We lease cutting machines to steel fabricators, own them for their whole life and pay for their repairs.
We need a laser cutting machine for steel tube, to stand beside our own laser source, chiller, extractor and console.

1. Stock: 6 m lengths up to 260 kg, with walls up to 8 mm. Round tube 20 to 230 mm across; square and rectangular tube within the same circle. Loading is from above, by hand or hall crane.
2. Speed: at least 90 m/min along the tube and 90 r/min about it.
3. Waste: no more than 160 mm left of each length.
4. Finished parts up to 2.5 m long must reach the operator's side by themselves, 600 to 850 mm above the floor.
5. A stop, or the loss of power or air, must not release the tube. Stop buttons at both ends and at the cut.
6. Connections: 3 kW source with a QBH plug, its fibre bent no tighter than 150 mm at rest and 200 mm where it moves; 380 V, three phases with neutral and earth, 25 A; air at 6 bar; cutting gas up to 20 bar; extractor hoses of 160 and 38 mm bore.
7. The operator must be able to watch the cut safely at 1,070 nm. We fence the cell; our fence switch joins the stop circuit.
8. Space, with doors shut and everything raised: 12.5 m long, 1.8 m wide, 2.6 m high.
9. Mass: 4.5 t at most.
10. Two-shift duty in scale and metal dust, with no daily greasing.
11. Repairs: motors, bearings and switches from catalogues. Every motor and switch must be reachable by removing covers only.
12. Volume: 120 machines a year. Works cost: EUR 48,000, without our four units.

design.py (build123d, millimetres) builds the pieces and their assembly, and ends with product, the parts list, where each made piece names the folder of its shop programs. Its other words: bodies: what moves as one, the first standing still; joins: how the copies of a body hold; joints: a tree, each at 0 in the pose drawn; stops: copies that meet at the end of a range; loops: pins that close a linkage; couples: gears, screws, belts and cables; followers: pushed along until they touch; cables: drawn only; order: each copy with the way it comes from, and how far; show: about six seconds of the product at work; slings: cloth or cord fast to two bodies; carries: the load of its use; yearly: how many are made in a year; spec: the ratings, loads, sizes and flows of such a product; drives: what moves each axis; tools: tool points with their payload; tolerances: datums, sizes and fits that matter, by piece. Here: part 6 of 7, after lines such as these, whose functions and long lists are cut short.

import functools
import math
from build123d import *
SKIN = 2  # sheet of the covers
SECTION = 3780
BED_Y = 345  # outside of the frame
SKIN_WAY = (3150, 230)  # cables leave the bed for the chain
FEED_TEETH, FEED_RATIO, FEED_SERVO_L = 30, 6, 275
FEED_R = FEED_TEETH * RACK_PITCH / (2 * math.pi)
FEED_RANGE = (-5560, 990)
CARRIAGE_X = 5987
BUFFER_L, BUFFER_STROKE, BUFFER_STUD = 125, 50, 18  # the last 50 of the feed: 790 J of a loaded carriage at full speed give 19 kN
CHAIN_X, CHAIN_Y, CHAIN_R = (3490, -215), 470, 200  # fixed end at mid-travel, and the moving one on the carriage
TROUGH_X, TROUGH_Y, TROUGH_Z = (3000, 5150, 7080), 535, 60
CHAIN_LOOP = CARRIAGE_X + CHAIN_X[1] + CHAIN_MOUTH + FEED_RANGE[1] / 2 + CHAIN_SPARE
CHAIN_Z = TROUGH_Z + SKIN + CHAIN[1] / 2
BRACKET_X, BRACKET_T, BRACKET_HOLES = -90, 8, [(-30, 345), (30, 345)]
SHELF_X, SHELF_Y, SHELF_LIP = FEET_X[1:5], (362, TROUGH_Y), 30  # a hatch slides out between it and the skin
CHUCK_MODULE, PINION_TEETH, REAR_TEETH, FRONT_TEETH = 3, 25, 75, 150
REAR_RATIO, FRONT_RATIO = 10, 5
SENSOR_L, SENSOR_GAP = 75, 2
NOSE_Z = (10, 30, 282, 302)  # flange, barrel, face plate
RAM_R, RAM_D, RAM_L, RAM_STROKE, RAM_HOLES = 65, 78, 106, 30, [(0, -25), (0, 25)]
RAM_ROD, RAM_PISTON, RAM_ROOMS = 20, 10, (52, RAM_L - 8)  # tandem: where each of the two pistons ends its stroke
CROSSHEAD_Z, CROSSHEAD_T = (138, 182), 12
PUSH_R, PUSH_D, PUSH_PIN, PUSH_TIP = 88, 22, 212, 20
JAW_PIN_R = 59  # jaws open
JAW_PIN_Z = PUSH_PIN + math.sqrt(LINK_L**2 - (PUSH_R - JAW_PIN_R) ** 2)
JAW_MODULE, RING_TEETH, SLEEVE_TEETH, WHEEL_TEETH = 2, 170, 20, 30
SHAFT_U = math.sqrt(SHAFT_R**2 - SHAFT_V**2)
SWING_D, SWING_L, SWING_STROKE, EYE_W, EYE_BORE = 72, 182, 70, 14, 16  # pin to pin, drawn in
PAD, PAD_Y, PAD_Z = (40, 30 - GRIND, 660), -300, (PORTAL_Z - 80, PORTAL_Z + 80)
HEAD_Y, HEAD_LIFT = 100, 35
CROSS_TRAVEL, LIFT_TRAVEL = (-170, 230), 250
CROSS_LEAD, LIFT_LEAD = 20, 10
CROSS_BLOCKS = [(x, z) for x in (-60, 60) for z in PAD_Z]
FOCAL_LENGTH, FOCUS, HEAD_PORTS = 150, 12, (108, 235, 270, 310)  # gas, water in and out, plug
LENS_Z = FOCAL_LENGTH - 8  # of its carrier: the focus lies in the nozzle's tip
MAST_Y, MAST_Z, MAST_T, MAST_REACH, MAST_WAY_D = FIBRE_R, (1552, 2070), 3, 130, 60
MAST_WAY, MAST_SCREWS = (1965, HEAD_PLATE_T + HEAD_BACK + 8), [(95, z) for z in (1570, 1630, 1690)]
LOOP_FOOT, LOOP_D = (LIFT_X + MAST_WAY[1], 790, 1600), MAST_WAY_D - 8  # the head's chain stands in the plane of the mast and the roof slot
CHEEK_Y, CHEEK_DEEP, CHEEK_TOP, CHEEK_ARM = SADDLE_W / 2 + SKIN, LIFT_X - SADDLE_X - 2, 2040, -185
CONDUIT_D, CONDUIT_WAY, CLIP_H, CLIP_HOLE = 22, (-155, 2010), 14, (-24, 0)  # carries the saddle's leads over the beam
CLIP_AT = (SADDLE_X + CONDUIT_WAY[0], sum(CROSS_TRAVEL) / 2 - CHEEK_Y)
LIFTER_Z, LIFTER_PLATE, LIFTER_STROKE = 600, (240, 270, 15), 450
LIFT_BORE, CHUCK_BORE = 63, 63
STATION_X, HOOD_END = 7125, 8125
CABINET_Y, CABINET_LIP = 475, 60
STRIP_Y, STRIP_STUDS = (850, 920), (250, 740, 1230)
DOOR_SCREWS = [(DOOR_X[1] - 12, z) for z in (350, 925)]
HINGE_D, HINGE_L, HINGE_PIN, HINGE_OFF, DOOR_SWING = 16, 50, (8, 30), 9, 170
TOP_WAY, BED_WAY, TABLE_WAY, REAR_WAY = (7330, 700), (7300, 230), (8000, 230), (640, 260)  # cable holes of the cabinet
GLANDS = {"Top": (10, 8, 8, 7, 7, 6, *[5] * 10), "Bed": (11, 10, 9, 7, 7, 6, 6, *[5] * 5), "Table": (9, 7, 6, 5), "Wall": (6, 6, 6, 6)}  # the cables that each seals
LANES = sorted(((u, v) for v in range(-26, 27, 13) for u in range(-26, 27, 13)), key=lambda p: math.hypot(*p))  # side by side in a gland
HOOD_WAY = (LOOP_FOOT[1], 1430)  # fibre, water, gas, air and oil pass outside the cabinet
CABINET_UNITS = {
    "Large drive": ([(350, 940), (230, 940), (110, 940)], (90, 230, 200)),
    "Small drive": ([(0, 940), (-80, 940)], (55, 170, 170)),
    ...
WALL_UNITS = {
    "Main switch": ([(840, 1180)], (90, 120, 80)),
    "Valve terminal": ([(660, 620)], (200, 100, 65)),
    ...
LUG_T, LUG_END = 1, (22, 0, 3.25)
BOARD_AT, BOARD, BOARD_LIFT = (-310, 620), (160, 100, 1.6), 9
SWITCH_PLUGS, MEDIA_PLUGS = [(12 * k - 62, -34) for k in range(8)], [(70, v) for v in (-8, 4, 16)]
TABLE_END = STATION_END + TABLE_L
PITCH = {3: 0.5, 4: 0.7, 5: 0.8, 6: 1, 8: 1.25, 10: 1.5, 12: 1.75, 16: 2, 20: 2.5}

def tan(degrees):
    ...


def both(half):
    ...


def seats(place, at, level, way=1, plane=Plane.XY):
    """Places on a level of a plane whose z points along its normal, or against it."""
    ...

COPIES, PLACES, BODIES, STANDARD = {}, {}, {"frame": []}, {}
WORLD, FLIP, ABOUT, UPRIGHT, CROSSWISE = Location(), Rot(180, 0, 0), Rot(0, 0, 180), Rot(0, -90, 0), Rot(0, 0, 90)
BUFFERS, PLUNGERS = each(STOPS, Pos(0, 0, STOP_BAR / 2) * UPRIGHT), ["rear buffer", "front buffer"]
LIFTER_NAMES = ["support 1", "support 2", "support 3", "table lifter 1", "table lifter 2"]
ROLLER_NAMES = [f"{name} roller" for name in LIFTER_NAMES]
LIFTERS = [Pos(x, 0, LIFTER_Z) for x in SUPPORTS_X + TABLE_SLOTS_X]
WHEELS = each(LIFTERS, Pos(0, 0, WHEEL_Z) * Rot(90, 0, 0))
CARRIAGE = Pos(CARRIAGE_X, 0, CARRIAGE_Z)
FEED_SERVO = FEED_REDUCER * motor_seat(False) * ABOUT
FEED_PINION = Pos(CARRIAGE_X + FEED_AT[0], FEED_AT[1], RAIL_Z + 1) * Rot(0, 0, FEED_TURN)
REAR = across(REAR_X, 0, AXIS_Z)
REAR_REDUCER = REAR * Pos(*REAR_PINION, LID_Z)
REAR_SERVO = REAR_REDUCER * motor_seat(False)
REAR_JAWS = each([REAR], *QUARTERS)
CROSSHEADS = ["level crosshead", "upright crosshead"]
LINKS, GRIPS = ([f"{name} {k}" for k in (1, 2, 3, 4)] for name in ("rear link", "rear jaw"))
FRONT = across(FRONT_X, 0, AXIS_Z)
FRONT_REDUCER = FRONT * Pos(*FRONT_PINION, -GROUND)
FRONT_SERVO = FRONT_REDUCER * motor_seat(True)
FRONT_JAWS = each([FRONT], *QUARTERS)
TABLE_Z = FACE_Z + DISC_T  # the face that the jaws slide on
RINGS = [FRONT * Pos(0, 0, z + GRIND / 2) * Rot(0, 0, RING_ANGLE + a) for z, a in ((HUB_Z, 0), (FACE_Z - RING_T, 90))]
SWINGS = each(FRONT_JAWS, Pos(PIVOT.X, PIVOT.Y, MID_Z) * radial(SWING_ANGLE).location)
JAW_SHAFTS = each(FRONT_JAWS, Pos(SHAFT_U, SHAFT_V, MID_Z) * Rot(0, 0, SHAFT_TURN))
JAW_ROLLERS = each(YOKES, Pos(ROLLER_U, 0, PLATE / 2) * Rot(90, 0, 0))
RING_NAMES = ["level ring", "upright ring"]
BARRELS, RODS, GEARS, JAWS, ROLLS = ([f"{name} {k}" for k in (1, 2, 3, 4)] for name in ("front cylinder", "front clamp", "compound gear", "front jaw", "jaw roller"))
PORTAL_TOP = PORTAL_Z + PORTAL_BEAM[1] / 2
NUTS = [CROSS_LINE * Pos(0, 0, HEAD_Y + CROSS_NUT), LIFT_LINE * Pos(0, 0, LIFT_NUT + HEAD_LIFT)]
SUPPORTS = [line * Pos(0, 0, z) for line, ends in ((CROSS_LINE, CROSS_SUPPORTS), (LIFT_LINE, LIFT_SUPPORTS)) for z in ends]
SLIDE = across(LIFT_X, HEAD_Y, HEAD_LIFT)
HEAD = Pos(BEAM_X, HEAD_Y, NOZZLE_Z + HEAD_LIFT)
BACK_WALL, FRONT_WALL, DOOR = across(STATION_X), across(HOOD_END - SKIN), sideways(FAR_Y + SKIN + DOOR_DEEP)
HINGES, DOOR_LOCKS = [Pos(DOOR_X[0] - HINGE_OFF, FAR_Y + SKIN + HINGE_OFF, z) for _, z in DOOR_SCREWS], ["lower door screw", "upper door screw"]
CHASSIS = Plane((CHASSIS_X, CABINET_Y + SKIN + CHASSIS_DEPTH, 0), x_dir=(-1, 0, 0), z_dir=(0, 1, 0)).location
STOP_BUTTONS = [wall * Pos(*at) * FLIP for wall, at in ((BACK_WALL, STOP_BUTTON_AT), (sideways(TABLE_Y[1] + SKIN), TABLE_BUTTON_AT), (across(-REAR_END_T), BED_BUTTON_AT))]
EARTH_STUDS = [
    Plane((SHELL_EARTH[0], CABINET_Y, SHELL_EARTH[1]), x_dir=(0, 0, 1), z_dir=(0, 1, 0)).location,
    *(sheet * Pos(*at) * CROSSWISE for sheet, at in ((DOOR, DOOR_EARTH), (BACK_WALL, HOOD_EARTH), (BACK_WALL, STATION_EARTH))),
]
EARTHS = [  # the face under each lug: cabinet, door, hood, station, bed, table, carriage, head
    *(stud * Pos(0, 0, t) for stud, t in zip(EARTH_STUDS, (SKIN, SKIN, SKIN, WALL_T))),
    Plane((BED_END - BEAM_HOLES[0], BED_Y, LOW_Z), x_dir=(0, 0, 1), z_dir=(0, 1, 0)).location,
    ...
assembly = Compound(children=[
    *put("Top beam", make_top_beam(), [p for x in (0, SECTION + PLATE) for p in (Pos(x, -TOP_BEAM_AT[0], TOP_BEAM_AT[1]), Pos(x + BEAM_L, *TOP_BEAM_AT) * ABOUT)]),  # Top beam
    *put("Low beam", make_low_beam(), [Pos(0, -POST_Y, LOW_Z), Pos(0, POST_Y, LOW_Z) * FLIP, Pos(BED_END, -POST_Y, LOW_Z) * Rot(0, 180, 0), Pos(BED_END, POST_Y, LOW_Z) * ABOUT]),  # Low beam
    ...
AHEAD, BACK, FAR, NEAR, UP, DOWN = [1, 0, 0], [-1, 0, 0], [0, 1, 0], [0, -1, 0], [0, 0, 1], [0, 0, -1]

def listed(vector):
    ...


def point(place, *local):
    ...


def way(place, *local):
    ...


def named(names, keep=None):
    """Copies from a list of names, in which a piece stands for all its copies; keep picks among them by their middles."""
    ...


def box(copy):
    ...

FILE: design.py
def meeting(first, others, how):
    """Joins between the copies of two lists that touch."""

    def gap(a, b):
        return max(*(box(a).min - box(b).max), *(box(b).min - box(a).max))

    return [[a, b, how] for a in named(first) for b in named(others) if gap(a, b) < 0.05]


JOINS = [
    *meeting("Bed post, Joint plate, Rear end plate, Front end plate", "Top beam, Low beam", "weld"),
    *meeting("Top cross, Bed bearer, Rear rail seat, Rear rack seat, Front rail seat, Front rack seat, Sole plate", "Top beam", "weld"),
    *meeting("Low cross, Foot plate", "Low beam", "weld"),
    *meeting("Cover front, Cover back", "Cover shell", "weld"),
    *meeting("Guard back", "Pinion guard", "weld"),
    *meeting("Rear upright, Case wall", "Rear foot", "weld"),
    *meeting("Case wall", "Rear upright", "weld"),
    *meeting("Front upright, Stand rib", "Front foot", "weld"),
    *meeting("Stand rib", "Front upright", "weld"),
    *meeting("Portal foot", "Portal post", "weld"),
    *meeting("Portal post, Beam cap, Cross motor plate, Rail pad, Support shim", "Portal beam", "weld"),
    *meeting("Station rear, Station front", "Station side", "weld"),
    *meeting("Cabinet rear, Cabinet front, Chassis plate, Fume duct, Castor pad, Door frame, Loop stand", "Cabinet shell", "weld"),
    *meeting("Cabinet rear, Cabinet front, Fume duct, Hinge pin", "Door frame", "weld"),
    *meeting("Hinge socket", "Cabinet door", "weld"),
    *meeting("Hood rear wall, Roof bar, Hood front shell", "Hood rear shell", "weld"),
    *meeting("Hood front wall, Roof bar, Slot rim", "Hood front shell", "weld"),
    *meeting("Near post, Far post, Table cross, Table tie, Ledge tie, Castor pad", "Table rail", "weld"),
    *meeting("Rafter", "Table rail-4, Knee rail", "weld"),
    *meeting("Ledge", "Table rail-2, Knee rail", "weld"),
    *meeting("Ledge tie", "Knee rail", "weld"),
    *meeting("Near post, Far post, Table bearer", "Mid rail", "weld"),
    *meeting("Bin end, Drawer grip", "Slag bin", "weld"),
    *meeting("Joint dowel", "Joint plate-1", "press"),
    *meeting("Rear stand dowel, Stop dowel", "Carriage plate, Rear rail seat, Front rail seat", "press"),
    *meeting("Lid dowel", "Case lid", "press"),
    *[[dowel, "Front upright-1" if k < 4 else "Chuck hub-1", "press"] for k, dowel in enumerate(named("Chuck dowel"))],
    *meeting("Inner race dowel, Sleeve dowel", "Back disc", "press"),
    *meeting("Front stand dowel", "Sole plate", "press"),
    *meeting("Roller outer race", "Support roller, Turquoise roller", "press"),
    *meeting("Push pin", "Long push rod, Short push rod", "press"),

    *meeting("Jaw pin, Jaw dowel", "Jaw base", "press"),
    *meeting("Cross pin", "Pinion sleeve", "press"),
    *meeting("Shaft bush", "Back disc, Face disc", "press"),
    *[[f"Roller pin-{k}", f"Roller yoke-{k}", "press"] for k in (1, 2, 3, 4)],
    *meeting("Roller bush", "Jaw roller", "press"),
    *meeting("Door nut", "Door frame", "press"),
    *meeting("Hood nut-3, Hood nut-4, Hood nut-5, Hood nut-6", "Cabinet shell", "press"),
    *meeting("Hood nut", "Station side", "press"),
    *meeting("Strip stud", "Guard strip", "press"),
    *meeting("Board standoff, Chassis nut", "Chassis plate", "press"),
    *meeting("Wall nut, Stop box nut", "Cabinet rear, Station rear, Far panel", "press"),
    *meeting("Guard nut", "Rear deck, Front deck", "press"),
    *meeting("Hatch nut", "Far skin, Far front skin, Far panel, Hood rear shell, Hood front shell", "press"),
    *[[f"Earth stud-{k}", f"{sheet}-1", "press"] for k, sheet in enumerate(("Cabinet shell", "Cabinet door", "Hood rear wall", "Station rear"), 1)],
    *[[stud, "Hood front shell-1" if k < 8 else "Hood front wall-1", "press"] for k, stud in enumerate(named("Window stud"))],
    *[[f"{kind} reducer input-1", f"{kind} servo rotor-1", "clamp"] for kind in ("Feed", "Rear", "Front")],
    *[[f"{kind} coupling-1", f"{kind} {shaft}-1", "clamp"] for kind in ("Cross", "Lift") for shaft in ("screw", "servo rotor")],
    ["Feed pinion-1", "Feed reducer output-1", "clamp"],  # by its shrink disc
    ["Fibre plug-1", "Cutting head-1", "clamp"],  # the socket locks it with a bayonet ring
    *[[piece, "Back disc-1", "glue"] for piece in ("Air sleeve-1", "Chuck hub-1")],  # screwed, with flange sealant round the air ways
    ["Dust pipe-1", "Nose flange-1", "glue"],  # retaining compound
    *meeting("Buffer ring", "Fixed support, Floating support", "glue"),
    *meeting("Near bellows, Far bellows", "Beam cap, Cross motor plate, Lift cheek", "glue"),
    *meeting("Lift bellows", "Bellows bar, Head plate", "glue"),
    ["Door gasket-1", "Cabinet door-1", "glue"],
    ["Slag bin-1", "Table tie-1", "rests"],
    ["Slag bin-1", "Table cross-6", "rests"],
]


# ---------------------------------------------------------------- Axes and drives


def joint(kind, name, on, place, axis=UP, span=None, moves=None):
    """A joint at the origin of a place, along one of that place's directions."""
    return {"name": name, "type": kind, "on": on, "moves": moves or name, "at": point(place, 0, 0, 0), "axis": way(place, *axis), **({"range": list(span)} if span else {})}


def couple(follows, drive, ratio, follower, driver, **more):
    return {"follows": follows, "drive": drive, "ratio": ratio, "between": [follower, driver], **more}


def stops(name, span, low, high=None):
    return [{"joint": name, "at": at, "between": list(between)} for at, between in zip(span, (low, high or low))]


def drive(name, by, rated, peak, speed, **more):
    return {"joint": name, "by": list(by), "rated": rated, "peak": peak, "speed": speed, **more}


CROSS_RANGE = [y - HEAD_Y for y in CROSS_TRAVEL]
LIFT_RANGE = (-HEAD_LIFT, LIFT_TRAVEL - HEAD_LIFT)
PISTON = round(0.6 * math.pi * CHUCK_BORE**2 / 4)  # N at 6 bar, pushing
TANDEM = round(PISTON * (2 - (RAM_ROD / CHUCK_BORE) ** 2))  # the rod passes through the second room
UNSCREWED = 9 * 360
JOINTS = [
    joint("slide", "feed", "frame", CARRIAGE, AHEAD, FEED_RANGE, "carriage"),
    joint("hinge", "feed pinion", "carriage", FEED_PINION),
    joint("hinge", "feed rotor", "carriage", FEED_SERVO, DOWN),
    joint("hinge", "rear chuck", "carriage", REAR),
    joint("hinge", "rear pinion", "carriage", REAR_REDUCER),
    joint("hinge", "rear rotor", "carriage", REAR_SERVO),
    joint("hinge", "front chuck", "frame", FRONT),
    joint("hinge", "front pinion", "frame", FRONT_REDUCER),
    joint("hinge", "front rotor", "frame", FRONT_SERVO),
    # Nearer than y = -85 the fibre is outside the roof slot, and the controller keeps the head within 135 of its lowest
    joint("slide", "cross", "frame", NUTS[0], UP, CROSS_RANGE, "saddle"),
    joint("hinge", "cross screw", "frame", SUPPORTS[1]),
    joint("slide", "lift", "saddle", NUTS[1], UP, LIFT_RANGE, "head"),
    joint("hinge", "lift screw", "saddle", SUPPORTS[3]),
    joint("slide", "focus", "head", HEAD * Pos(0, 0, LENS_Z), UP, both(FOCUS)),
    # The lifters follow the underside of the turning tube; the feed waits at each support for its down switch
    *[joint("slide", name, "frame", place, UP, (0, LIFTER_STROKE)) for name, place in zip(LIFTER_NAMES, LIFTERS)],
    *[joint("hinge", name, on, place) for name, on, place in zip(ROLLER_NAMES + ROLLS, LIFTER_NAMES + JAWS, WHEELS + JAW_ROLLERS)],
    *[joint("slide", name, "rear chuck", REAR * Pos(0, 0, z), UP, (0, RAM_STROKE)) for name, z in zip(CROSSHEADS, CROSSHEAD_Z)],
    *[joint("hinge", name, "front chuck", place) for name, place in zip(RING_NAMES, RINGS)],
    *[joint("slide", name, "frame", place * Pos(0, 0, BUFFER_L), DOWN, (0, BUFFER_STROKE)) for name, place in zip(PLUNGERS, BUFFERS)],
    *[{**joint("screw", name, "frame", place, UP, (0, UNSCREWED)), "pitch": PITCH[6], "comes_out": True} for name, place in zip(DOOR_LOCKS, seats(DOOR, DOOR_SCREWS, 0, -1))],
    {**joint("hinge", "door", "frame", HINGES[0], UP, (0, DOOR_SWING)), "after": dict.fromkeys(DOOR_LOCKS, UNSCREWED), "holds_by": "hand"},
]
LOOPS = []
COUPLES = [
    couple("feed pinion", "feed", math.degrees(1 / FEED_R), "Feed pinion-1", "Rack-6", unit=True),  # it runs along all seven racks in turn
    couple("feed rotor", "feed pinion", FEED_RATIO, "Feed reducer input-1", "Feed reducer output-1", unit=True),
    couple("rear pinion", "rear chuck", -REAR_TEETH / PINION_TEETH, "Chuck pinion-1", "Rear gear-1"),
    couple("rear rotor", "rear pinion", REAR_RATIO, "Rear reducer input-1", "Rear reducer output-1", unit=True),
    couple("front pinion", "front chuck", -FRONT_TEETH / PINION_TEETH, "Chuck pinion-2", "Ring gear-1"),
    couple("front rotor", "front pinion", FRONT_RATIO, "Front reducer input-1", "Front reducer output-1", unit=True),
    couple("cross screw", "cross", -360 / CROSS_LEAD, "Cross screw-1", "Cross nut-1", unit=True),
    couple("lift screw", "lift", -360 / LIFT_LEAD, "Lift screw-1", "Lift nut-1", unit=True),
]
END_STOPS = [
    *stops("feed", FEED_RANGE, ("Buffer lug-1", "Buffer-1"), ("Buffer lug-1", "Buffer-2")),
    *[stop for k, name in enumerate(PLUNGERS, 1) for stop in stops(name, (0, BUFFER_STROKE), (f"Buffer plunger-{k}", f"Buffer-{k}"))],
    *stops("door", [0], ("Cabinet door-1", "Door frame-1")),
    *stops("cross", CROSS_RANGE, ("Cross nut-1", "Buffer ring-1"), ("Cross nut-1", "Buffer ring-2")),
    *stops("lift", LIFT_RANGE, ("Lift nut-1", "Buffer ring-3"), ("Lift nut-1", "Buffer ring-4")),
    *stops("focus", both(FOCUS), ("Focus lens-1", "Cutting head-1")),
]
DRIVES = [
    drive("feed", ("Feed servo-1", "Feed servo rotor-1"), 1700, 5100, 1667, brake=True),  # 9.5 N m x 6 on a pitch radius of 31.8
    drive("rear chuck", ("Rear servo-1", "Rear servo rotor-1"), 90, 270, 600),  # 3.2 N m x 30
    drive("front chuck", ("Front servo-1", "Front servo rotor-1"), 135, 400, 600),  # 4.8 N m x 30; the rotary seals are vented while it turns
    drive("cross", ("Cross servo-1", "Cross servo rotor-1"), 670, 2000, 1000),  # 2.4 N m on a lead of 20
    drive("lift", ("Lift servo-1", "Lift servo rotor-1"), 720, 2100, 500, brake=True),  # 1.3 N m on a lead of 10
    drive("focus", ("Cutting head-1", "Focus lens-1"), 20, 40, 100),
]
for k, name in enumerate(LIFTER_NAMES, 1):
    cylinder = (f"Lift cylinder-{k}", f"Lift cylinder rod-{k}")
    END_STOPS += stops(name, (0, LIFTER_STROKE), cylinder)
    DRIVES.append(drive(name, cylinder, 1600, 4800, 400, brake=True))  # 2.4 N m x 1.25 on a lead of 10
for k in range(4):
    n, side = k + 1, k // 2
    JOINTS += [
        joint("hinge", LINKS[k], CROSSHEADS[side], REAR_JAWS[k] * Pos(PUSH_R, 0, PUSH_PIN), FAR),
        joint("slide", GRIPS[k], "rear chuck", REAR_JAWS[k] * Pos(JAW_PIN_R, 0, NOSE_Z[2]), BACK),
        joint("hinge", BARRELS[k], "front chuck", SWINGS[k], FAR),
        joint("slide", RODS[k], BARRELS[k], SWINGS[k], UP, (0, SWING_STROKE) if k % 2 == 0 else None),
        joint("hinge", GEARS[k], "front chuck", JAW_SHAFTS[k]),
        joint("slide", JAWS[k], "front chuck", FRONT_JAWS[k] * Pos(SHAFT_U, 0, TABLE_Z), BACK),
    ]
    LOOPS += [
        {"between": [LINKS[k], GRIPS[k]], "at": point(REAR_JAWS[k], JAW_PIN_R, 0, JAW_PIN_Z), "axis": way(REAR_JAWS[k], *FAR)},
        {"between": [RODS[k], RING_NAMES[side]], "at": point(SWINGS[k], 0, 0, SWING_L), "axis": AHEAD},
    ]
    COUPLES += [
        couple(GEARS[k], RING_NAMES[side], -RING_TEETH / SLEEVE_TEETH, f"Pinion sleeve-{n}", f"Gear ring-{side + 1}"),
        couple(JAWS[k], GEARS[k], -math.radians(JAW_MODULE * WHEEL_TEETH / 2), f"Jaw rack-{n}", f"Wheel shaft-{n}"),
    ]
    if k % 2 == 0:  # each drive is this cylinder and the opposite one together; pulling, they give 0.95 and 0.94 of it
        ram, swing = (f"Jaw cylinder-{n}", f"Jaw cylinder rod-{n}"), (f"Swing cylinder-{n}", f"Swing cylinder rod-{n}")
        END_STOPS += stops(CROSSHEADS[side], (0, RAM_STROKE), ram) + stops(RODS[k], (0, SWING_STROKE), swing)
        DRIVES += [drive(CROSSHEADS[side], ram, 2 * TANDEM, 2 * TANDEM, 80), drive(RODS[k], swing, 2 * PISTON, 2 * PISTON, 140)]
JOINTS.sort(key=lambda j: j["moves"] in ROLLS)
next(j for j in JOINTS if j["name"] == "support 3")["after"] = {"feed": -1000}  # it rises only once the rear chuck has left its pit


# ---------------------------------------------------------------- Order of assembly


def bring(names, way, travel=60, keep=None):
    """One step for copies that stand apart."""
    return [{"put": [name for name in names.split(", ") if name.startswith("@")] + named(names, keep), "from": way, "travel": travel}]


def in_turn(names, way, travel=60, keep=None):
    return [{"put": [copy], "from": way, "travel": travel} for copy in named(names, keep)]


def along_own(names, axis=UP, travel=None, keep=None):
    """Screws, nuts and pins come in along their own axis, from a little more than their length away."""
    steps = {}
    for copy in named(names, keep):
        heading = way(PLACES[copy], *axis)
        step = steps.setdefault((copy.rpartition("-")[0], *heading), {"put": [], "from": heading})
        if not step["put"]:
            step["travel"] = travel or math.ceil(abs(box(copy).size.dot(Vector(*map(abs, heading))))) + 2
        step["put"].append(copy)
    return list(steps.values())


def group(name, *steps):
    steps = [step for part in steps for step in part]
    first = next((step for step in steps if "put" in step), {})
    first.pop("from", None), first.pop("travel", None)
    return [{"group": name, "steps": steps}]


def nth(names, *numbers):
    return ", ".join(f"{name}-{n}" for name in names.split(", ") for n in numbers)


def bed_steps(name, keep, joint_side):
    return group(
        name,
        in_turn("Low beam", NEAR, 60, lambda c: keep(c) and c.Y < 0), bring("Low cross", FAR, 60, keep), in_turn("Low beam", FAR, 60, lambda c: keep(c) and c.Y > 0),
        bring("Bed post", UP, 60, keep), bring("Top beam", UP, 60, keep), bring("Bed bearer", UP, 260, keep), bring("Top cross", UP, 120, keep),
        bring("Joint plate", joint_side, 60, keep), bring("Rear end plate, Front end plate", [-c for c in joint_side], 60, keep),
        bring("Rear rail seat, Rear rack seat, Front rail seat, Front rack seat, Sole plate", UP, 60, keep),
        bring("Foot plate", DOWN, 60, keep), bring("Foot nut", DOWN, 60, keep), bring("Levelling foot", DOWN, 90, keep),
    )


def stop_steps(n):
    return [*group(f"stop {n}", bring(f"End stop-{n}", UP), bring(nth("Buffer, Buffer plunger", n), way(BUFFERS[n - 1], *UP), 25)), *bring(f"@stop {n}", UP)]


def button_steps(n):
    name = f"stop button {n}"
    return [*group(name, bring(nth("Stop box, Stop button", n), UP)), *bring(f"@{name}", way(STOP_BUTTONS[n - 1], *UP)), *along_own(nth("Stop box screw", 2 * n - 1, 2 * n))]


def lifter_steps(k):
    def own(c):
        return abs(c.X - LIFTERS[k].position.X) < LIFTER_PLATE[0]

    races = [nth("Roller inner race, Roller outer race", 2 * k + n) for n in (1, 2)]
    return [
        *group(
            ROLLER_NAMES[k],
            bring("Turquoise roller, Support roller", UP, 0, own), bring(races[0], NEAR), bring("Roller axle", FAR, 260, own), bring(races[1], FAR), along_own("Roller spacer", keep=own),
        ),
        *group(
            LIFTER_NAMES[k],
            bring("Lifter plate", UP, 0, own), bring("Lift cylinder, Lift cylinder rod", DOWN, 90, own), bring("Linear bushing", UP, 120, own),
            along_own("Lift cylinder screw, Bushing screw, Down switch", keep=own), along_own("Down switch nut", travel=30, keep=own),
            bring("Guide rod", UP, 600, own), bring("Lifter yoke", UP, 60, own), bring("Rod nut", UP, 40, own), along_own("Guide rod screw", keep=own),
            bring(f"@{ROLLER_NAMES[k]}", UP, 100), along_own("Axle screw", keep=own),
        ),
        *bring(f"@{LIFTER_NAMES[k]}", UP, 800), *along_own("Lifter screw", keep=own),
    ]


def reducer_of(kind):
    return f"{kind} reducer, {kind} reducer input, {kind} reducer output"


def servo_steps(kind):
    return bring(f"{kind} servo, {kind} servo rotor", way(PLACES.get(f"{kind} servo-1", WORLD), *DOWN), 70) + along_own(f"{kind} servo screw")


def screw_steps(kind, n, motor):
    """A ball screw with its nut, bracket, buffers and supports."""
    tail = [-c for c in motor]
    return [
        *group(
            f"{kind} spindle",
            bring(f"{kind} screw, {kind} nut", UP), bring(f"Nut bracket-{n}", tail, 480), along_own(nth("Ball nut screw", *range(4 * n - 3, 4 * n + 1))),
            bring(f"Buffer ring-{2 * n - 1}", tail), bring(f"Floating support-{n}", tail), bring(f"Buffer ring-{2 * n}", motor, 180), bring(f"Fixed support-{n}", motor, 160),
            bring(f"Screw lock nut-{n}", motor, 140), bring(f"{kind} coupling", motor),
        ),
        *bring(f"@{kind} spindle", AHEAD, 100), *along_own(nth("Support screw", *range(6 * n - 5, 6 * n + 1))),
    ]


def yoke_steps(n):
    bushes = [f"Roller bush-{2 * n - k}" for k in (1, 0)]
    return [
        *group(f"roller {n}", bring(f"Jaw roller-{n}", UP), along_own(", ".join(bushes))),
        *group(f"yoke {n}", bring(f"Roller yoke-{n}", UP), bring(f"@roller {n}", AHEAD), along_own(f"Roller pin-{n}")),
        *bring(f"@yoke {n}", AHEAD, 100),
    ]


def with_nuts(sheet, nuts):
    """A sheet, with its clinch nuts pressed in on the bench."""
    own = named(nuts, lambda c: max(*(box(f"{sheet}-1").min - c), *(c - box(f"{sheet}-1").max)) < 5)
    return group(sheet.lower(), bring(sheet, UP), along_own(", ".join(own)))


def earth_steps(n):
    if n > len(EARTH_STUDS):
        return along_own(f"Earth lug-{n}, Earth screw-{n - len(EARTH_STUDS)}")
    return along_own(f"Earth stud-{n}", DOWN) + along_own(f"Earth lug-{n}, Earth nut-{n}", travel=20)


def under_table(c):
    return c.Y < CABINET_Y


def under_cabinet(c):
    return c.Y > CABINET_Y


# Screws on the carriage, the chucks, the slides and the lifters are set with medium thread locker. Bed, stands and portal are stress
# relieved at 600 C before their seats are milled; the near rail is set parallel to the far one by the carriage. Frames and covers are welded and
# painted before anything is fitted to them, and the stands' dowel holes are reamed once a test bar has lined the chucks up
ORDER = [
    # Bed
    *bed_steps("rear section", lambda c: c.X < SECTION, AHEAD), *bed_steps("front section", lambda c: c.X > SECTION, BACK),
    {"put": ["@rear section"]}, *bring("Joint dowel", AHEAD), *bring("@front section", AHEAD), *in_turn("Joint bolt", AHEAD, 64), *in_turn("Joint nut", BACK, 24),
    *in_turn("Feed rail, Rack", UP), *along_own("Feed rail screw, Rack screw, Stop dowel-1, Stop dowel-2"), *stop_steps(1), *stop_steps(2), *along_own("End stop screw"),
    *lifter_steps(0), *lifter_steps(1), *lifter_steps(2),
    *with_nuts("Rear deck", "Guard nut"), *with_nuts("Front deck", "Guard nut"), *bring("@rear deck", UP), *bring("@front deck", UP),
    *bring("Pit guard", UP, 160), *along_own("Deck screw, Guard screw"),
    *with_nuts("Far skin", "Hatch nut"), *with_nuts("Far front skin", "Hatch nut"), *bring("@far skin", FAR), *bring("@far front skin", FAR),
    *in_turn("Rear skin, Front skin", NEAR), *along_own("Skin screw"), *bring("Grommet-1", FAR, 20), *earth_steps(5),
    *in_turn("Rear trough, Front trough, Shelf bracket", FAR), *along_own("Trough screw", keep=lambda c: c.Y < SHELF_Y[0]),
    *bring("Glide shelf", UP), *along_own("Trough screw", keep=lambda c: c.Y > SHELF_Y[0]), *button_steps(3),
    # Front chuck
    *group("front stand", bring("Front foot", UP), bring("Front upright", UP), bring("Stand rib", UP)),
    *along_own("Front stand dowel"), *bring("@front stand", UP), *along_own("Front stand bolt"),
    *bring(reducer_of("Front"), BACK, 70), *along_own("Front reducer screw"), *bring("Chuck pinion-2", AHEAD), *along_own("Pinion set screw-2", travel=14), *servo_steps("Front"),
    *group("back disc", bring("Back disc", UP), bring(nth("Shaft bush", 1, 2, 3, 4), AHEAD, 20), along_own("Sleeve dowel")),
    *group("face disc", bring("Face disc", UP), bring(nth("Shaft bush", 5, 6, 7, 8), AHEAD, 20)),
    *group(
        "upright ring",
        bring("Gear ring-2", UP), bring(nth("Ring bush", 3, 4), BACK), bring(nth("Swing cylinder, Swing cylinder rod", 3, 4), BACK), along_own(nth("Ring washer, Ring screw", 3, 4)),
    ),
    *group(
        "rotor",
        bring("Chuck hub", UP), along_own("Hub fitting, " + nth("Chuck dowel", 5, 6, 7, 8)), bring("Gear ring-1", BACK), bring("@back disc", BACK), along_own("Hub back screw"),
        bring("Air sleeve", BACK), along_own("Sleeve screw"), in_turn(nth("Rotary seal", 3, 2, 1), BACK), bring("Chuck pillar", AHEAD), along_own("Pillar back screw"),
        bring("Ring gear", BACK, 120), bring("Chuck inner race, Chuck outer race", BACK, 120), along_own("Inner race dowel, Inner race screw"),
        bring(nth("Ring bush", 1, 2) + ", Pivot bush", AHEAD, 100), bring(nth("Swing cylinder, Swing cylinder rod", 1, 2), AHEAD, 100), along_own(nth("Ring washer, Ring screw", 1, 2)),
        bring(nth("Pinion sleeve", 1, 2), AHEAD, 110), bring("@upright ring", AHEAD, 110), along_own("Pivot washer, Pivot screw"), bring(nth("Pinion sleeve", 3, 4), AHEAD, 110),
        bring("@face disc", AHEAD), along_own("Hub face screw, Pillar face screw"), bring("Wear strip", AHEAD), bring("Keeper plate", AHEAD),
        bring("Wheel shaft", AHEAD, 160), along_own("Cross pin", travel=28), bring("Wheel cover", AHEAD), along_own("Keeper screw"),
        bring("Chuck drum-1", UP, 100), bring("Chuck drum-2", DOWN, 100), along_own("Drum screw"),
        along_own("Jaw slide", AHEAD, 190), bring("Jaw rack", AHEAD), along_own("Jaw rack screw"), bring("Low riser, High riser", AHEAD),
        *[yoke_steps(n) for n in (1, 2, 3, 4)], along_own("Yoke screw, Long yoke screw"),
    ),
    *along_own(nth("Chuck dowel", 1, 2, 3, 4)),
    *bring("@rotor", AHEAD, 320), *along_own("Outer race screw"), *bring("Air ring", BACK), *along_own("Air ring screw, Ring fitting, Index switch-2"),
    *along_own("Index switch nut-2", travel=30),
    # Carriage
    *bring("Feed block", BACK, 6300), *group("pinion guard", bring("Pinion guard", UP), bring("Guard back", FAR)),
    *group(
        "carriage",
        bring("Carriage plate", UP), bring("Buffer lug", DOWN), bring("@pinion guard", DOWN), along_own("Stop dowel-3, Lug screw, Pinion guard screw, Feed switch, Rear stand dowel"),
        along_own("Feed switch nut", travel=60), earth_steps(7), bring("Oil distributor", UP), along_own(nth("Fixing screw", 1, 2)),
    ),
    *bring("@carriage", UP, 100), *along_own("Feed block washer, Feed block screw"),
    # Rear chuck
    *group("rear stand", bring("Rear foot", UP), in_turn("Rear upright, Case wall", UP)), *bring("@rear stand", UP), *along_own("Rear stand bolt"),
    *group(
        "spindle housing",
        bring("Bearing housing", UP), bring("Bearing cap-1", AHEAD), along_own(nth("Cap screw", *range(1, 7))), bring(nth("Spindle outer race, Spindle inner race", 1), BACK, 120),
        in_turn("Outer spacer, Inner spacer", BACK, 100), bring(nth("Spindle outer race, Spindle inner race", 2), BACK), bring("Bearing cap-2", BACK), along_own(nth("Cap screw", *range(7, 13))),
    ),
    *bring("@spindle housing", AHEAD, 120), *along_own("Housing screw"),
    *group("level crosshead", bring("Crosshead-1", UP), bring("Long push rod", AHEAD), along_own(nth("Push rod screw", 1, 2))),
    *group("upright crosshead", bring("Crosshead-2", UP), bring("Short push rod", AHEAD), along_own(nth("Push rod screw", 3, 4))),
    *group(
        "nose",
        bring("Nose flange", UP), bring("Jaw cylinder, Jaw cylinder rod", AHEAD), along_own("Jaw cylinder screw"), bring("Spindle", BACK), along_own("Nose screw", travel=150), bring("Dust pipe", BACK, 500),
        bring("@level crosshead", AHEAD, 200), along_own("Ram screw"), bring("Ram spacer", AHEAD, 200), bring("@upright crosshead", AHEAD, 160), along_own("Long ram screw"),
        bring("Guide plate", AHEAD, 120), bring("Jaw link", AHEAD, 100), along_own("Push pin", travel=24), bring("Jaw base", AHEAD), along_own("Jaw pin", travel=35),
        bring("Nose barrel", AHEAD, 290), along_own("Barrel screw, Guide plate screw"), bring("Jaw plate", AHEAD), along_own("Jaw plate screw, Jaw dowel"),
        bring("Stepped jaw", AHEAD), along_own("Stepped jaw screw"),
    ),
    *bring("@nose", AHEAD, 340), *along_own("Spindle key"), *bring("Rear gear", BACK, 210), *bring("Lock nut", BACK, 170),
    *group(
        "rear drive",
        bring("Case lid", UP), bring(reducer_of("Rear"), BACK, 70), along_own("Rear reducer screw"), bring("Chuck pinion-1", AHEAD), along_own("Pinion set screw-1", travel=14),
        servo_steps("Rear"), along_own("Index switch-1"), along_own("Index switch nut-1", travel=50),
    ),
    *bring("@rear drive", BACK, 200), *along_own("Lid screw"), *bring("Lid dowel", BACK, 30), *bring("Union rotor, Union body", BACK, 140), *along_own("Union screw, Stay screw"),
    *bring("Dust spigot", BACK), *along_own("Spigot screw"), *bring("Case top", UP), *along_own("Case top screw"),
    # Feed drive, chain and cover
    *group(
        "feed drive", bring("Drive plate", UP), bring(reducer_of("Feed"), UP, 80), along_own("Feed reducer screw"), bring("Feed pinion", DOWN), servo_steps("Feed")
    ),
    {"put": ["@feed drive"], "path": [[0, -6, 0], [0, 0, 600]]}, *along_own("Drive plate washer, Drive plate screw"),
    *bring("Chain bracket", UP), *along_own("Bracket screw"), *bring("Chain end, Dust coupling", UP), *along_own("Chain bolt"), *along_own("Chain nut", travel=8),
    *group("cover", bring("Cover shell", UP), bring("Cover front", AHEAD), bring("Cover back", BACK), along_own("Hose grommet")), *bring("@cover", UP, 560), *along_own("Cover screw"),
    # Portal, slides and head
    *group("portal", bring("Portal beam", UP), bring("Portal post", DOWN), bring("Portal foot", DOWN), bring("Beam cap", NEAR), bring("Cross motor plate", FAR), bring("Rail pad, Support shim", AHEAD)),
    *bring("@portal", UP, 800), *along_own("Portal bolt"), *bring("Cross rail", AHEAD), *along_own("Cross rail screw"),
    *[{"put": named(nth("Cross block", n, n + 1)), "path": [[0, PAD_Y - 45 - HEAD_Y - CROSS_BLOCKS[n][0], 0], [150, 0, 0]]} for n in (3, 1)],
    *screw_steps("Cross", 1, FAR), *servo_steps("Cross"), *bring("Sensor bracket-1, Sensor bracket-2, Conduit clip", UP),
    *along_own(nth("Sensor bracket screw", 1, 2, 3, 4) + ", Fixing screw-3, Cross switch"), *along_own(nth("Cross switch nut", 1, 2), travel=50),
    *group("jaw switch", bring("Sensor bracket-3", UP), along_own("Jaw switch"), along_own("Cross switch nut-3", travel=50)), *bring("@jaw switch", AHEAD), *along_own(nth("Sensor bracket screw", 5, 6)),
    *group("saddle", bring("Saddle", UP), along_own("Lift switch"), along_own("Lift switch nut", travel=60), bring("Lift floor", DOWN), along_own(nth("Shield screw", 1, 2))),
    *bring("@saddle", AHEAD), *along_own("Saddle screw, Cross nut screw"),
    *bring("Rail bar", AHEAD), *bring("Lift rail", AHEAD), *along_own("Lift rail screw"), *bring("Lift block", UP, 400),
    *screw_steps("Lift", 2, UP), *bring("Lift motor plate", UP), *along_own("Motor plate screw"), *servo_steps("Lift"),
    *bring("Head plate", AHEAD), *along_own("Head plate screw, Lift nut screw"), *bring("Fibre mast", AHEAD), *along_own("Mast screw, Mast grommet-1"), *earth_steps(8),
    *bring("Lift cheek-1", NEAR), *bring("Bellows bar", AHEAD), *bring("Lift cheek-2", FAR, 40), *along_own(nth("Shield screw", *range(3, 9)) + ", Conduit grommet"), *bring("Near bellows, Far bellows, Lift bellows", AHEAD, 100),
    *group("head", bring("Cutting head, Focus lens", UP), bring("Fibre plug", UP), bring("Ceramic ring", DOWN), bring("Nozzle", DOWN)),
    *bring("@head", AHEAD), *along_own("Head screw"),
    # Station base and cabinet
    *group(
        "station base",
        bring("Station side", UP), bring("Station rear", BACK), bring("Station front", AHEAD), bring(nth("Hood nut", 1, 2), DOWN, 20),
        along_own(nth("Stop box nut", 1, 2)), earth_steps(4), button_steps(1),
    ),
    *bring("@station base", NEAR, 900), *along_own(nth("Station flange screw", 1, 2) + ", Station front screw"),
    *group("chassis", bring("Chassis plate", UP), bring("Board standoff", NEAR, 14), along_own("Chassis nut")),
    *group("guard strip", bring("Guard strip", UP), bring("Strip stud", AHEAD, 20)),
    *group("door frame", bring("Door frame", UP), along_own("Door nut"), bring("Hinge pin", FAR)), *with_nuts("Cabinet rear", "Wall nut"),
    *group(
        "cabinet",
        bring("Cabinet shell", UP), bring(nth("Hood nut", 3, 4, 5, 6), DOWN, 10), bring("@chassis", FAR, 500), bring("@cabinet rear", BACK), bring("Cabinet front", AHEAD),
        bring("@door frame", FAR), bring("Fume duct", NEAR, 700), bring("Loop stand", UP),
        bring("Castor pad", DOWN, 60, under_cabinet), bring("Castor", DOWN, 60, under_cabinet), bring("@guard strip", AHEAD),
        [{"put": [nut], "path": [[-100, 0, 0], [0, 0, DOOR_SCREWS[0][1] + 100 - z], [0, 200, 0]]} for nut, z in zip(named("Strip nut"), STRIP_STUDS)],
        along_own("Top gland, Bed gland, Table gland, Wall grommet, Mast grommet-2"), earth_steps(1),
        bring(", ".join([*CABINET_UNITS, "IO board"]), FAR, 450), along_own("Chassis screw, Board screw"), bring(", ".join(WALL_UNITS), BACK), along_own("Wall screw"),
    ),
    *bring("@cabinet", FAR, 300), *along_own(nth("Station flange screw", 3, 4)),
    *group("door", bring("Cabinet door", UP), bring("Hinge socket", BACK), bring("Fan, Vent filter, Door gasket", NEAR), along_own("Fan screw"), earth_steps(2)),
    {"put": ["@door"], "turn": {"at": point(HINGES[0], 0, 0, 0), "axis": UP, "angle": 90}, "path": [[0, 0, HINGE_PIN[1] + 5], [0, 100, 0]]}, *along_own("Door screw"),
    # Table
    *with_nuts("Far panel", "Hatch nut, Stop box nut, Grommet-2"),
    *group(
        "table",
        bring("Table rail-1", UP), bring("Table cross, Table tie", FAR), bring("Table rail-3", FAR), bring("Near post, Far post", UP), bring("Mid rail", UP, 500), bring("Table bearer", UP),
        bring(nth("Table rail", 2, 4), UP), bring("Ledge tie", FAR), bring("Knee rail", FAR), bring("Rafter", UP, 120), in_turn("Ledge", UP),
        bring("Castor pad", DOWN, 60, under_table), bring("Castor", DOWN, 60, under_table), lifter_steps(3), lifter_steps(4), earth_steps(6),
        bring("Slope sheet", UP), along_own("Slope screw"), bring("@far panel", FAR), bring("End panel", AHEAD), along_own("Panel screw", keep=lambda c: c.Y > 0 or c.X > TABLE_END),
    ),
    *bring("@table", AHEAD, 600), *along_own("Table bolt", travel=80), *button_steps(2),
    *bring("Near panel", NEAR), *along_own("Panel screw", keep=lambda c: c.Y < 0 and c.X < TABLE_END),
    # Hood
    *with_nuts("Hood rear shell", "Hatch nut"), *with_nuts("Hood front shell", "Hatch nut"),
    *group(
        "hood",
        bring("@hood rear shell", UP), bring("@hood front shell", AHEAD), bring("Roof bar, Slot rim", DOWN, 300), bring("Hood rear wall", BACK), bring("Hood front wall", AHEAD), earth_steps(3),
        along_own("Grommet-3"), along_own("Window stud", DOWN), along_own("Side pane, Side window frame, Front pane, Front window frame", DOWN, 200), along_own("Window nut", travel=14),
    ),
    *bring("@hood", UP, 1250), *along_own("Hood screw"),
    {"put": ["Hatch-1"], "path": [[0, 6, 0], [0, 0, -90], [0, 220, 0]]}, *bring("Hatch, Hood hatch", FAR, 20, lambda c: c.X > SECTION), *along_own("Hatch screw"),
    *group("slag bin", bring("Slag bin", UP), bring("Bin end-1", BACK), bring("Bin end-2", AHEAD), bring("Drawer grip", FAR)),
    *bring("@slag bin", NEAR, 1020),
]


# ---------------------------------------------------------------- Cables and hoses

POWER, SIGNAL, AIR, WATER, OIL, EARTH = "orange rubber", "grey rubber", "#2f8fe0 plastic", "green plastic", "white plastic", "#a6c428 plastic"
CABLES = []
FREE_LANES = {name: list(zip(sizes, LANES)) for name, sizes in GLANDS.items()}
chain_lanes = iter(sorted(((u, v) for u in (-34, -21, -8) for v in range(-26, 27, 13)), key=lambda p: math.hypot(*p)))  # beside the dust hose
switch_plugs = iter(SWITCH_PLUGS)


def cable(d, finish, *runs, radii=(None, None)):
    """Each run is a body and the corners of the way on it, which are rounded to that run's radius."""
    through = []
    for (body, corners), r in zip(runs, radii):
        corners = [Vector(c) for c in corners]
        ways = [(b - a).normalized() for a, b in zip(corners, corners[1:])]
        points = [(corners[0], ways[0])]
        for corner, a, b in zip(corners[1:], ways, ways[1:]):
            back = (r or 3.3 * d) * tan(a.get_angle(b) / 2)
            points += [(corner - a * back, a), (corner + b * back, b)] if back > 1 else [(corner, b)]
        through += [[body, listed(p), listed(w)] for p, w in (*points, (corners[-1], ways[-1]))]
    CABLES.append({"d": d, "finish": finish, "through": through})


def beside(corners, shift):
    """The same way, moved aside; the shift turns with it at each corner."""
    corners, shift = [Vector(c) for c in corners], Vector(shift)
    points = [corners[0] + shift]
    for a, b, c in zip(corners, corners[1:], corners[2:]):
        heading = (b - a).normalized()
        mitre = (heading + (c - b).normalized()).normalized()
        points.append(b + shift - heading * (shift.dot(mitre) / heading.dot(mitre)))
        shift -= mitre * 2 * shift.dot(mitre)
    return [tuple(p) for p in (*points, corners[-1] + shift)]


def terminal(name, side, k=0, u=0, depth=30):
    """On the top (side 1) or the underside (-1) of a unit in the cabinet or on its rear wall."""
    at, size = {**CABINET_UNITS, **WALL_UNITS}[name]
    place, depth = (CHASSIS, depth) if name in CABINET_UNITS else (BACK_WALL, -depth)
    return point(place, at[k][0] + u, at[k][1] + side * size[1] / 2, depth)


def at_level(p, z):
    return [p[0], p[1], z]


def link(d, finish, a, b, level):
    cable(d, finish, ("frame", [a, at_level(a, level), at_level(b, level), b]))


def from_board(plug, out=130):
    return [point(CHASSIS * Pos(*BOARD_AT), *plug, w) for w in (BOARD_LIFT + BOARD[2], out)]


def lane(gland_name, d):
    """The next free hole of that size in a gland."""
    free = FREE_LANES[gland_name]
    return free.pop([size for size, _ in free].index(d))[1]


def from_wall(p):
    """From under a unit on the rear wall, in through the wall's gland."""
    y, z = (a + b for a, b in zip(REAR_WAY, lane("Wall", 6)))
    return [p, at_level(p, p[2] - 45), (STATION_X - 110, p[1], p[2] - 45), (STATION_X - 110, y, z), (STATION_X + 65, y, z)]


def wall_point(name, u, v, inside=False):
    """On the face of a unit on the rear wall, or on its back."""
    ((y, z),), size = WALL_UNITS[name]
    return (STATION_X - (0 if inside else size[2]), y + u, z + v)


def over_cabinet(p, u, v):
    """Up outside the cabinet's rear wall, and in through the hood's."""
    x, y, z = STATION_X - 190 - v, HOOD_WAY[0] + u, HOOD_WAY[1] + v
    return [p, (x, *p[1:]), (x, y, z)]


def along_trough(p, k):
    """From the top of a unit on the rear wall over the chain's loop, and back along the trough beside the chain."""
    y, z, level = BED_Y + 16 + 10 * k, TROUGH_Z + SKIN + 6, 750 - 10 * k
    return [p, at_level(p, level), (p[0], y, level), (p[0], y, z), (CHAIN_X[0] - 200 + 10 * k, y, z)]


def through_side(gland_name, at, d, start, onward):
    """Down to the cabinet's floor, through its inner wall and on along a way."""
    u, v = lane(gland_name, d)
    trunk = beside([(at[0], CABINET_Y + 70, at[1]), *onward], (u, 0, v))
    return [*start, at_level(start[-1], trunk[0][2]), *trunk]


def into_bed(d, start, *onward):
    return through_side("Bed", BED_WAY, d, start, onward)


def into_table(d, start, y):
    """Through the far panel, a bay beyond the slag's fall."""
    return through_side("Table", TABLE_WAY, d, start, [(TABLE_WAY[0], y, TABLE_WAY[1])])


def into_hood(d, start, level):
    """Up past the drives and through the cabinet's top."""
    (x, y, _), (u, v) = start[-1], lane("Top", d)
    return [*start, (x, y, 1110), *[(7530, y, 1110)] * (x > 7600), *[(TOP_WAY[0] + u, TOP_WAY[1] + v, h) for h in (1290, level)]]


def to_plug(place, size, length, k):
    return [point(place, 0, size / 2 + 18 + out, (0.45, 0.13)[k] * size - length) for out in (45, 0)]


def to_switch(copy, out=40):
    return [point(PLACES.get(copy, WORLD), 0, 0, SENSOR_L + 6 + z) for z in (out, 0)]


def along_bed(x):
    """Beside the far posts, and through the window of the joint plates if it must."""
    corners = [(BED_WAY[0], 190), *([(4300, 190), (3950, 60), (3650, 60), (3450, 190)] if x < SECTION else []), (x, 190)]
    return [(*p, BED_WAY[1]) for p in corners]


def through_chain(d, finish, lead, end):
    """From a way that ends beside the chain's fixed end, through the chain and the notch of the cover."""
    (u, v), (x, _, z) = next(chain_lanes), lead[-1]
    y, tail, notch, top = CHAIN_Y + u, CARRIAGE_X + CHAIN_X[1] - 80, CARRIAGE_X + BRACKET_X, CHAIN_Z + 2 * CHAIN_R
    fixed = [*lead, (x, y, z), (CHAIN_X[0] - 50, y, CHAIN_Z + v), (CHAIN_LOOP, y, CHAIN_Z + v)]
    rise = [(a, CHAIN_Y, b) for a, b in ((CHAIN_LOOP, top), (tail, top), (tail, 640), (notch, 800), (notch, 935))]
    cable(d, finish, ("frame", fixed), ("carriage", [*beside([*rise, (notch, 320, 935)], (0, u, -v)), *end]))


def to_carriage(d, finish, start, end):
    """Through the bed and its far skin into the chain."""
    through_chain(d, finish, into_bed(d, start, *along_bed(SKIN_WAY[0]), (SKIN_WAY[0], BED_Y + 20, SKIN_WAY[1])), end)


def to_head(d, finish, lead, port, shift, radii=(None, None)):
    """Up through the loop's stand and the head's chain, then through the mast and down beside the head."""
    x, y, z = LOOP_FOOT[0] + shift[0], LOOP_FOOT[1] + shift[1], LOOP_FOOT[2] + 20
    mast = [point(SLIDE, w, MAST_WAY[0] + shift[1], MAST_WAY[1] + shift[0]) for w in (MAST_Y + 20, port[0][1] - HEAD_Y)]
    cable(d, finish, ("frame", [*lead, (x, y, lead[-1][2]), (x, y, z)]), ("head", [*mast, *port]), radii=radii)

def to_saddle(d, finish, start, end, u, v):
    """Along the top of the beam, and through the rolling conduit to the near cheek; without start and end, the conduit itself."""
    x, low, high, mouth_y = CLIP_AT[0] + u, PORTAL_TOP + CLIP_H + v, CONDUIT_WAY[1] - v, HEAD_Y - CHEEK_Y
    turn = mouth_y + CROSS_RANGE[0] / 2 - 20
    fixed = [*into_hood(d, start, low), (x, 560, low)] if start else [(x, CLIP_AT[1] + 10, low)]
    carried = [(x, end[0][1] + 25, high), *end] if end else [(x, mouth_y + 5, high)]
    cable(d, finish, ("frame", [*fixed, (x, turn, low)]), ("saddle", [(x, turn, high), *carried]))


def from_branch(k, end, level, u=0):
    """From under a branch breaker, up in front of the units."""
    start = terminal("Branch breaker", -1, k, u)
    low = at_level(start, start[2] - 35)
    cable(7, "black rubber", ("frame", [start, low, (low[0], 640, low[2]), (low[0], 640, level), at_level(end, level), end]))


def from_earth_bar(k):
    start = terminal("Earth bar", 1, 0, 14 * k - 63, 12)
    return [start, at_level(start, 445), (start[0], 745, 445)]


def to_lug(k, *approach):
    return [point(EARTHS[k], *p) for p in (*approach, (LUG_END[0] + 22, *LUG_END[1:]), LUG_END)]
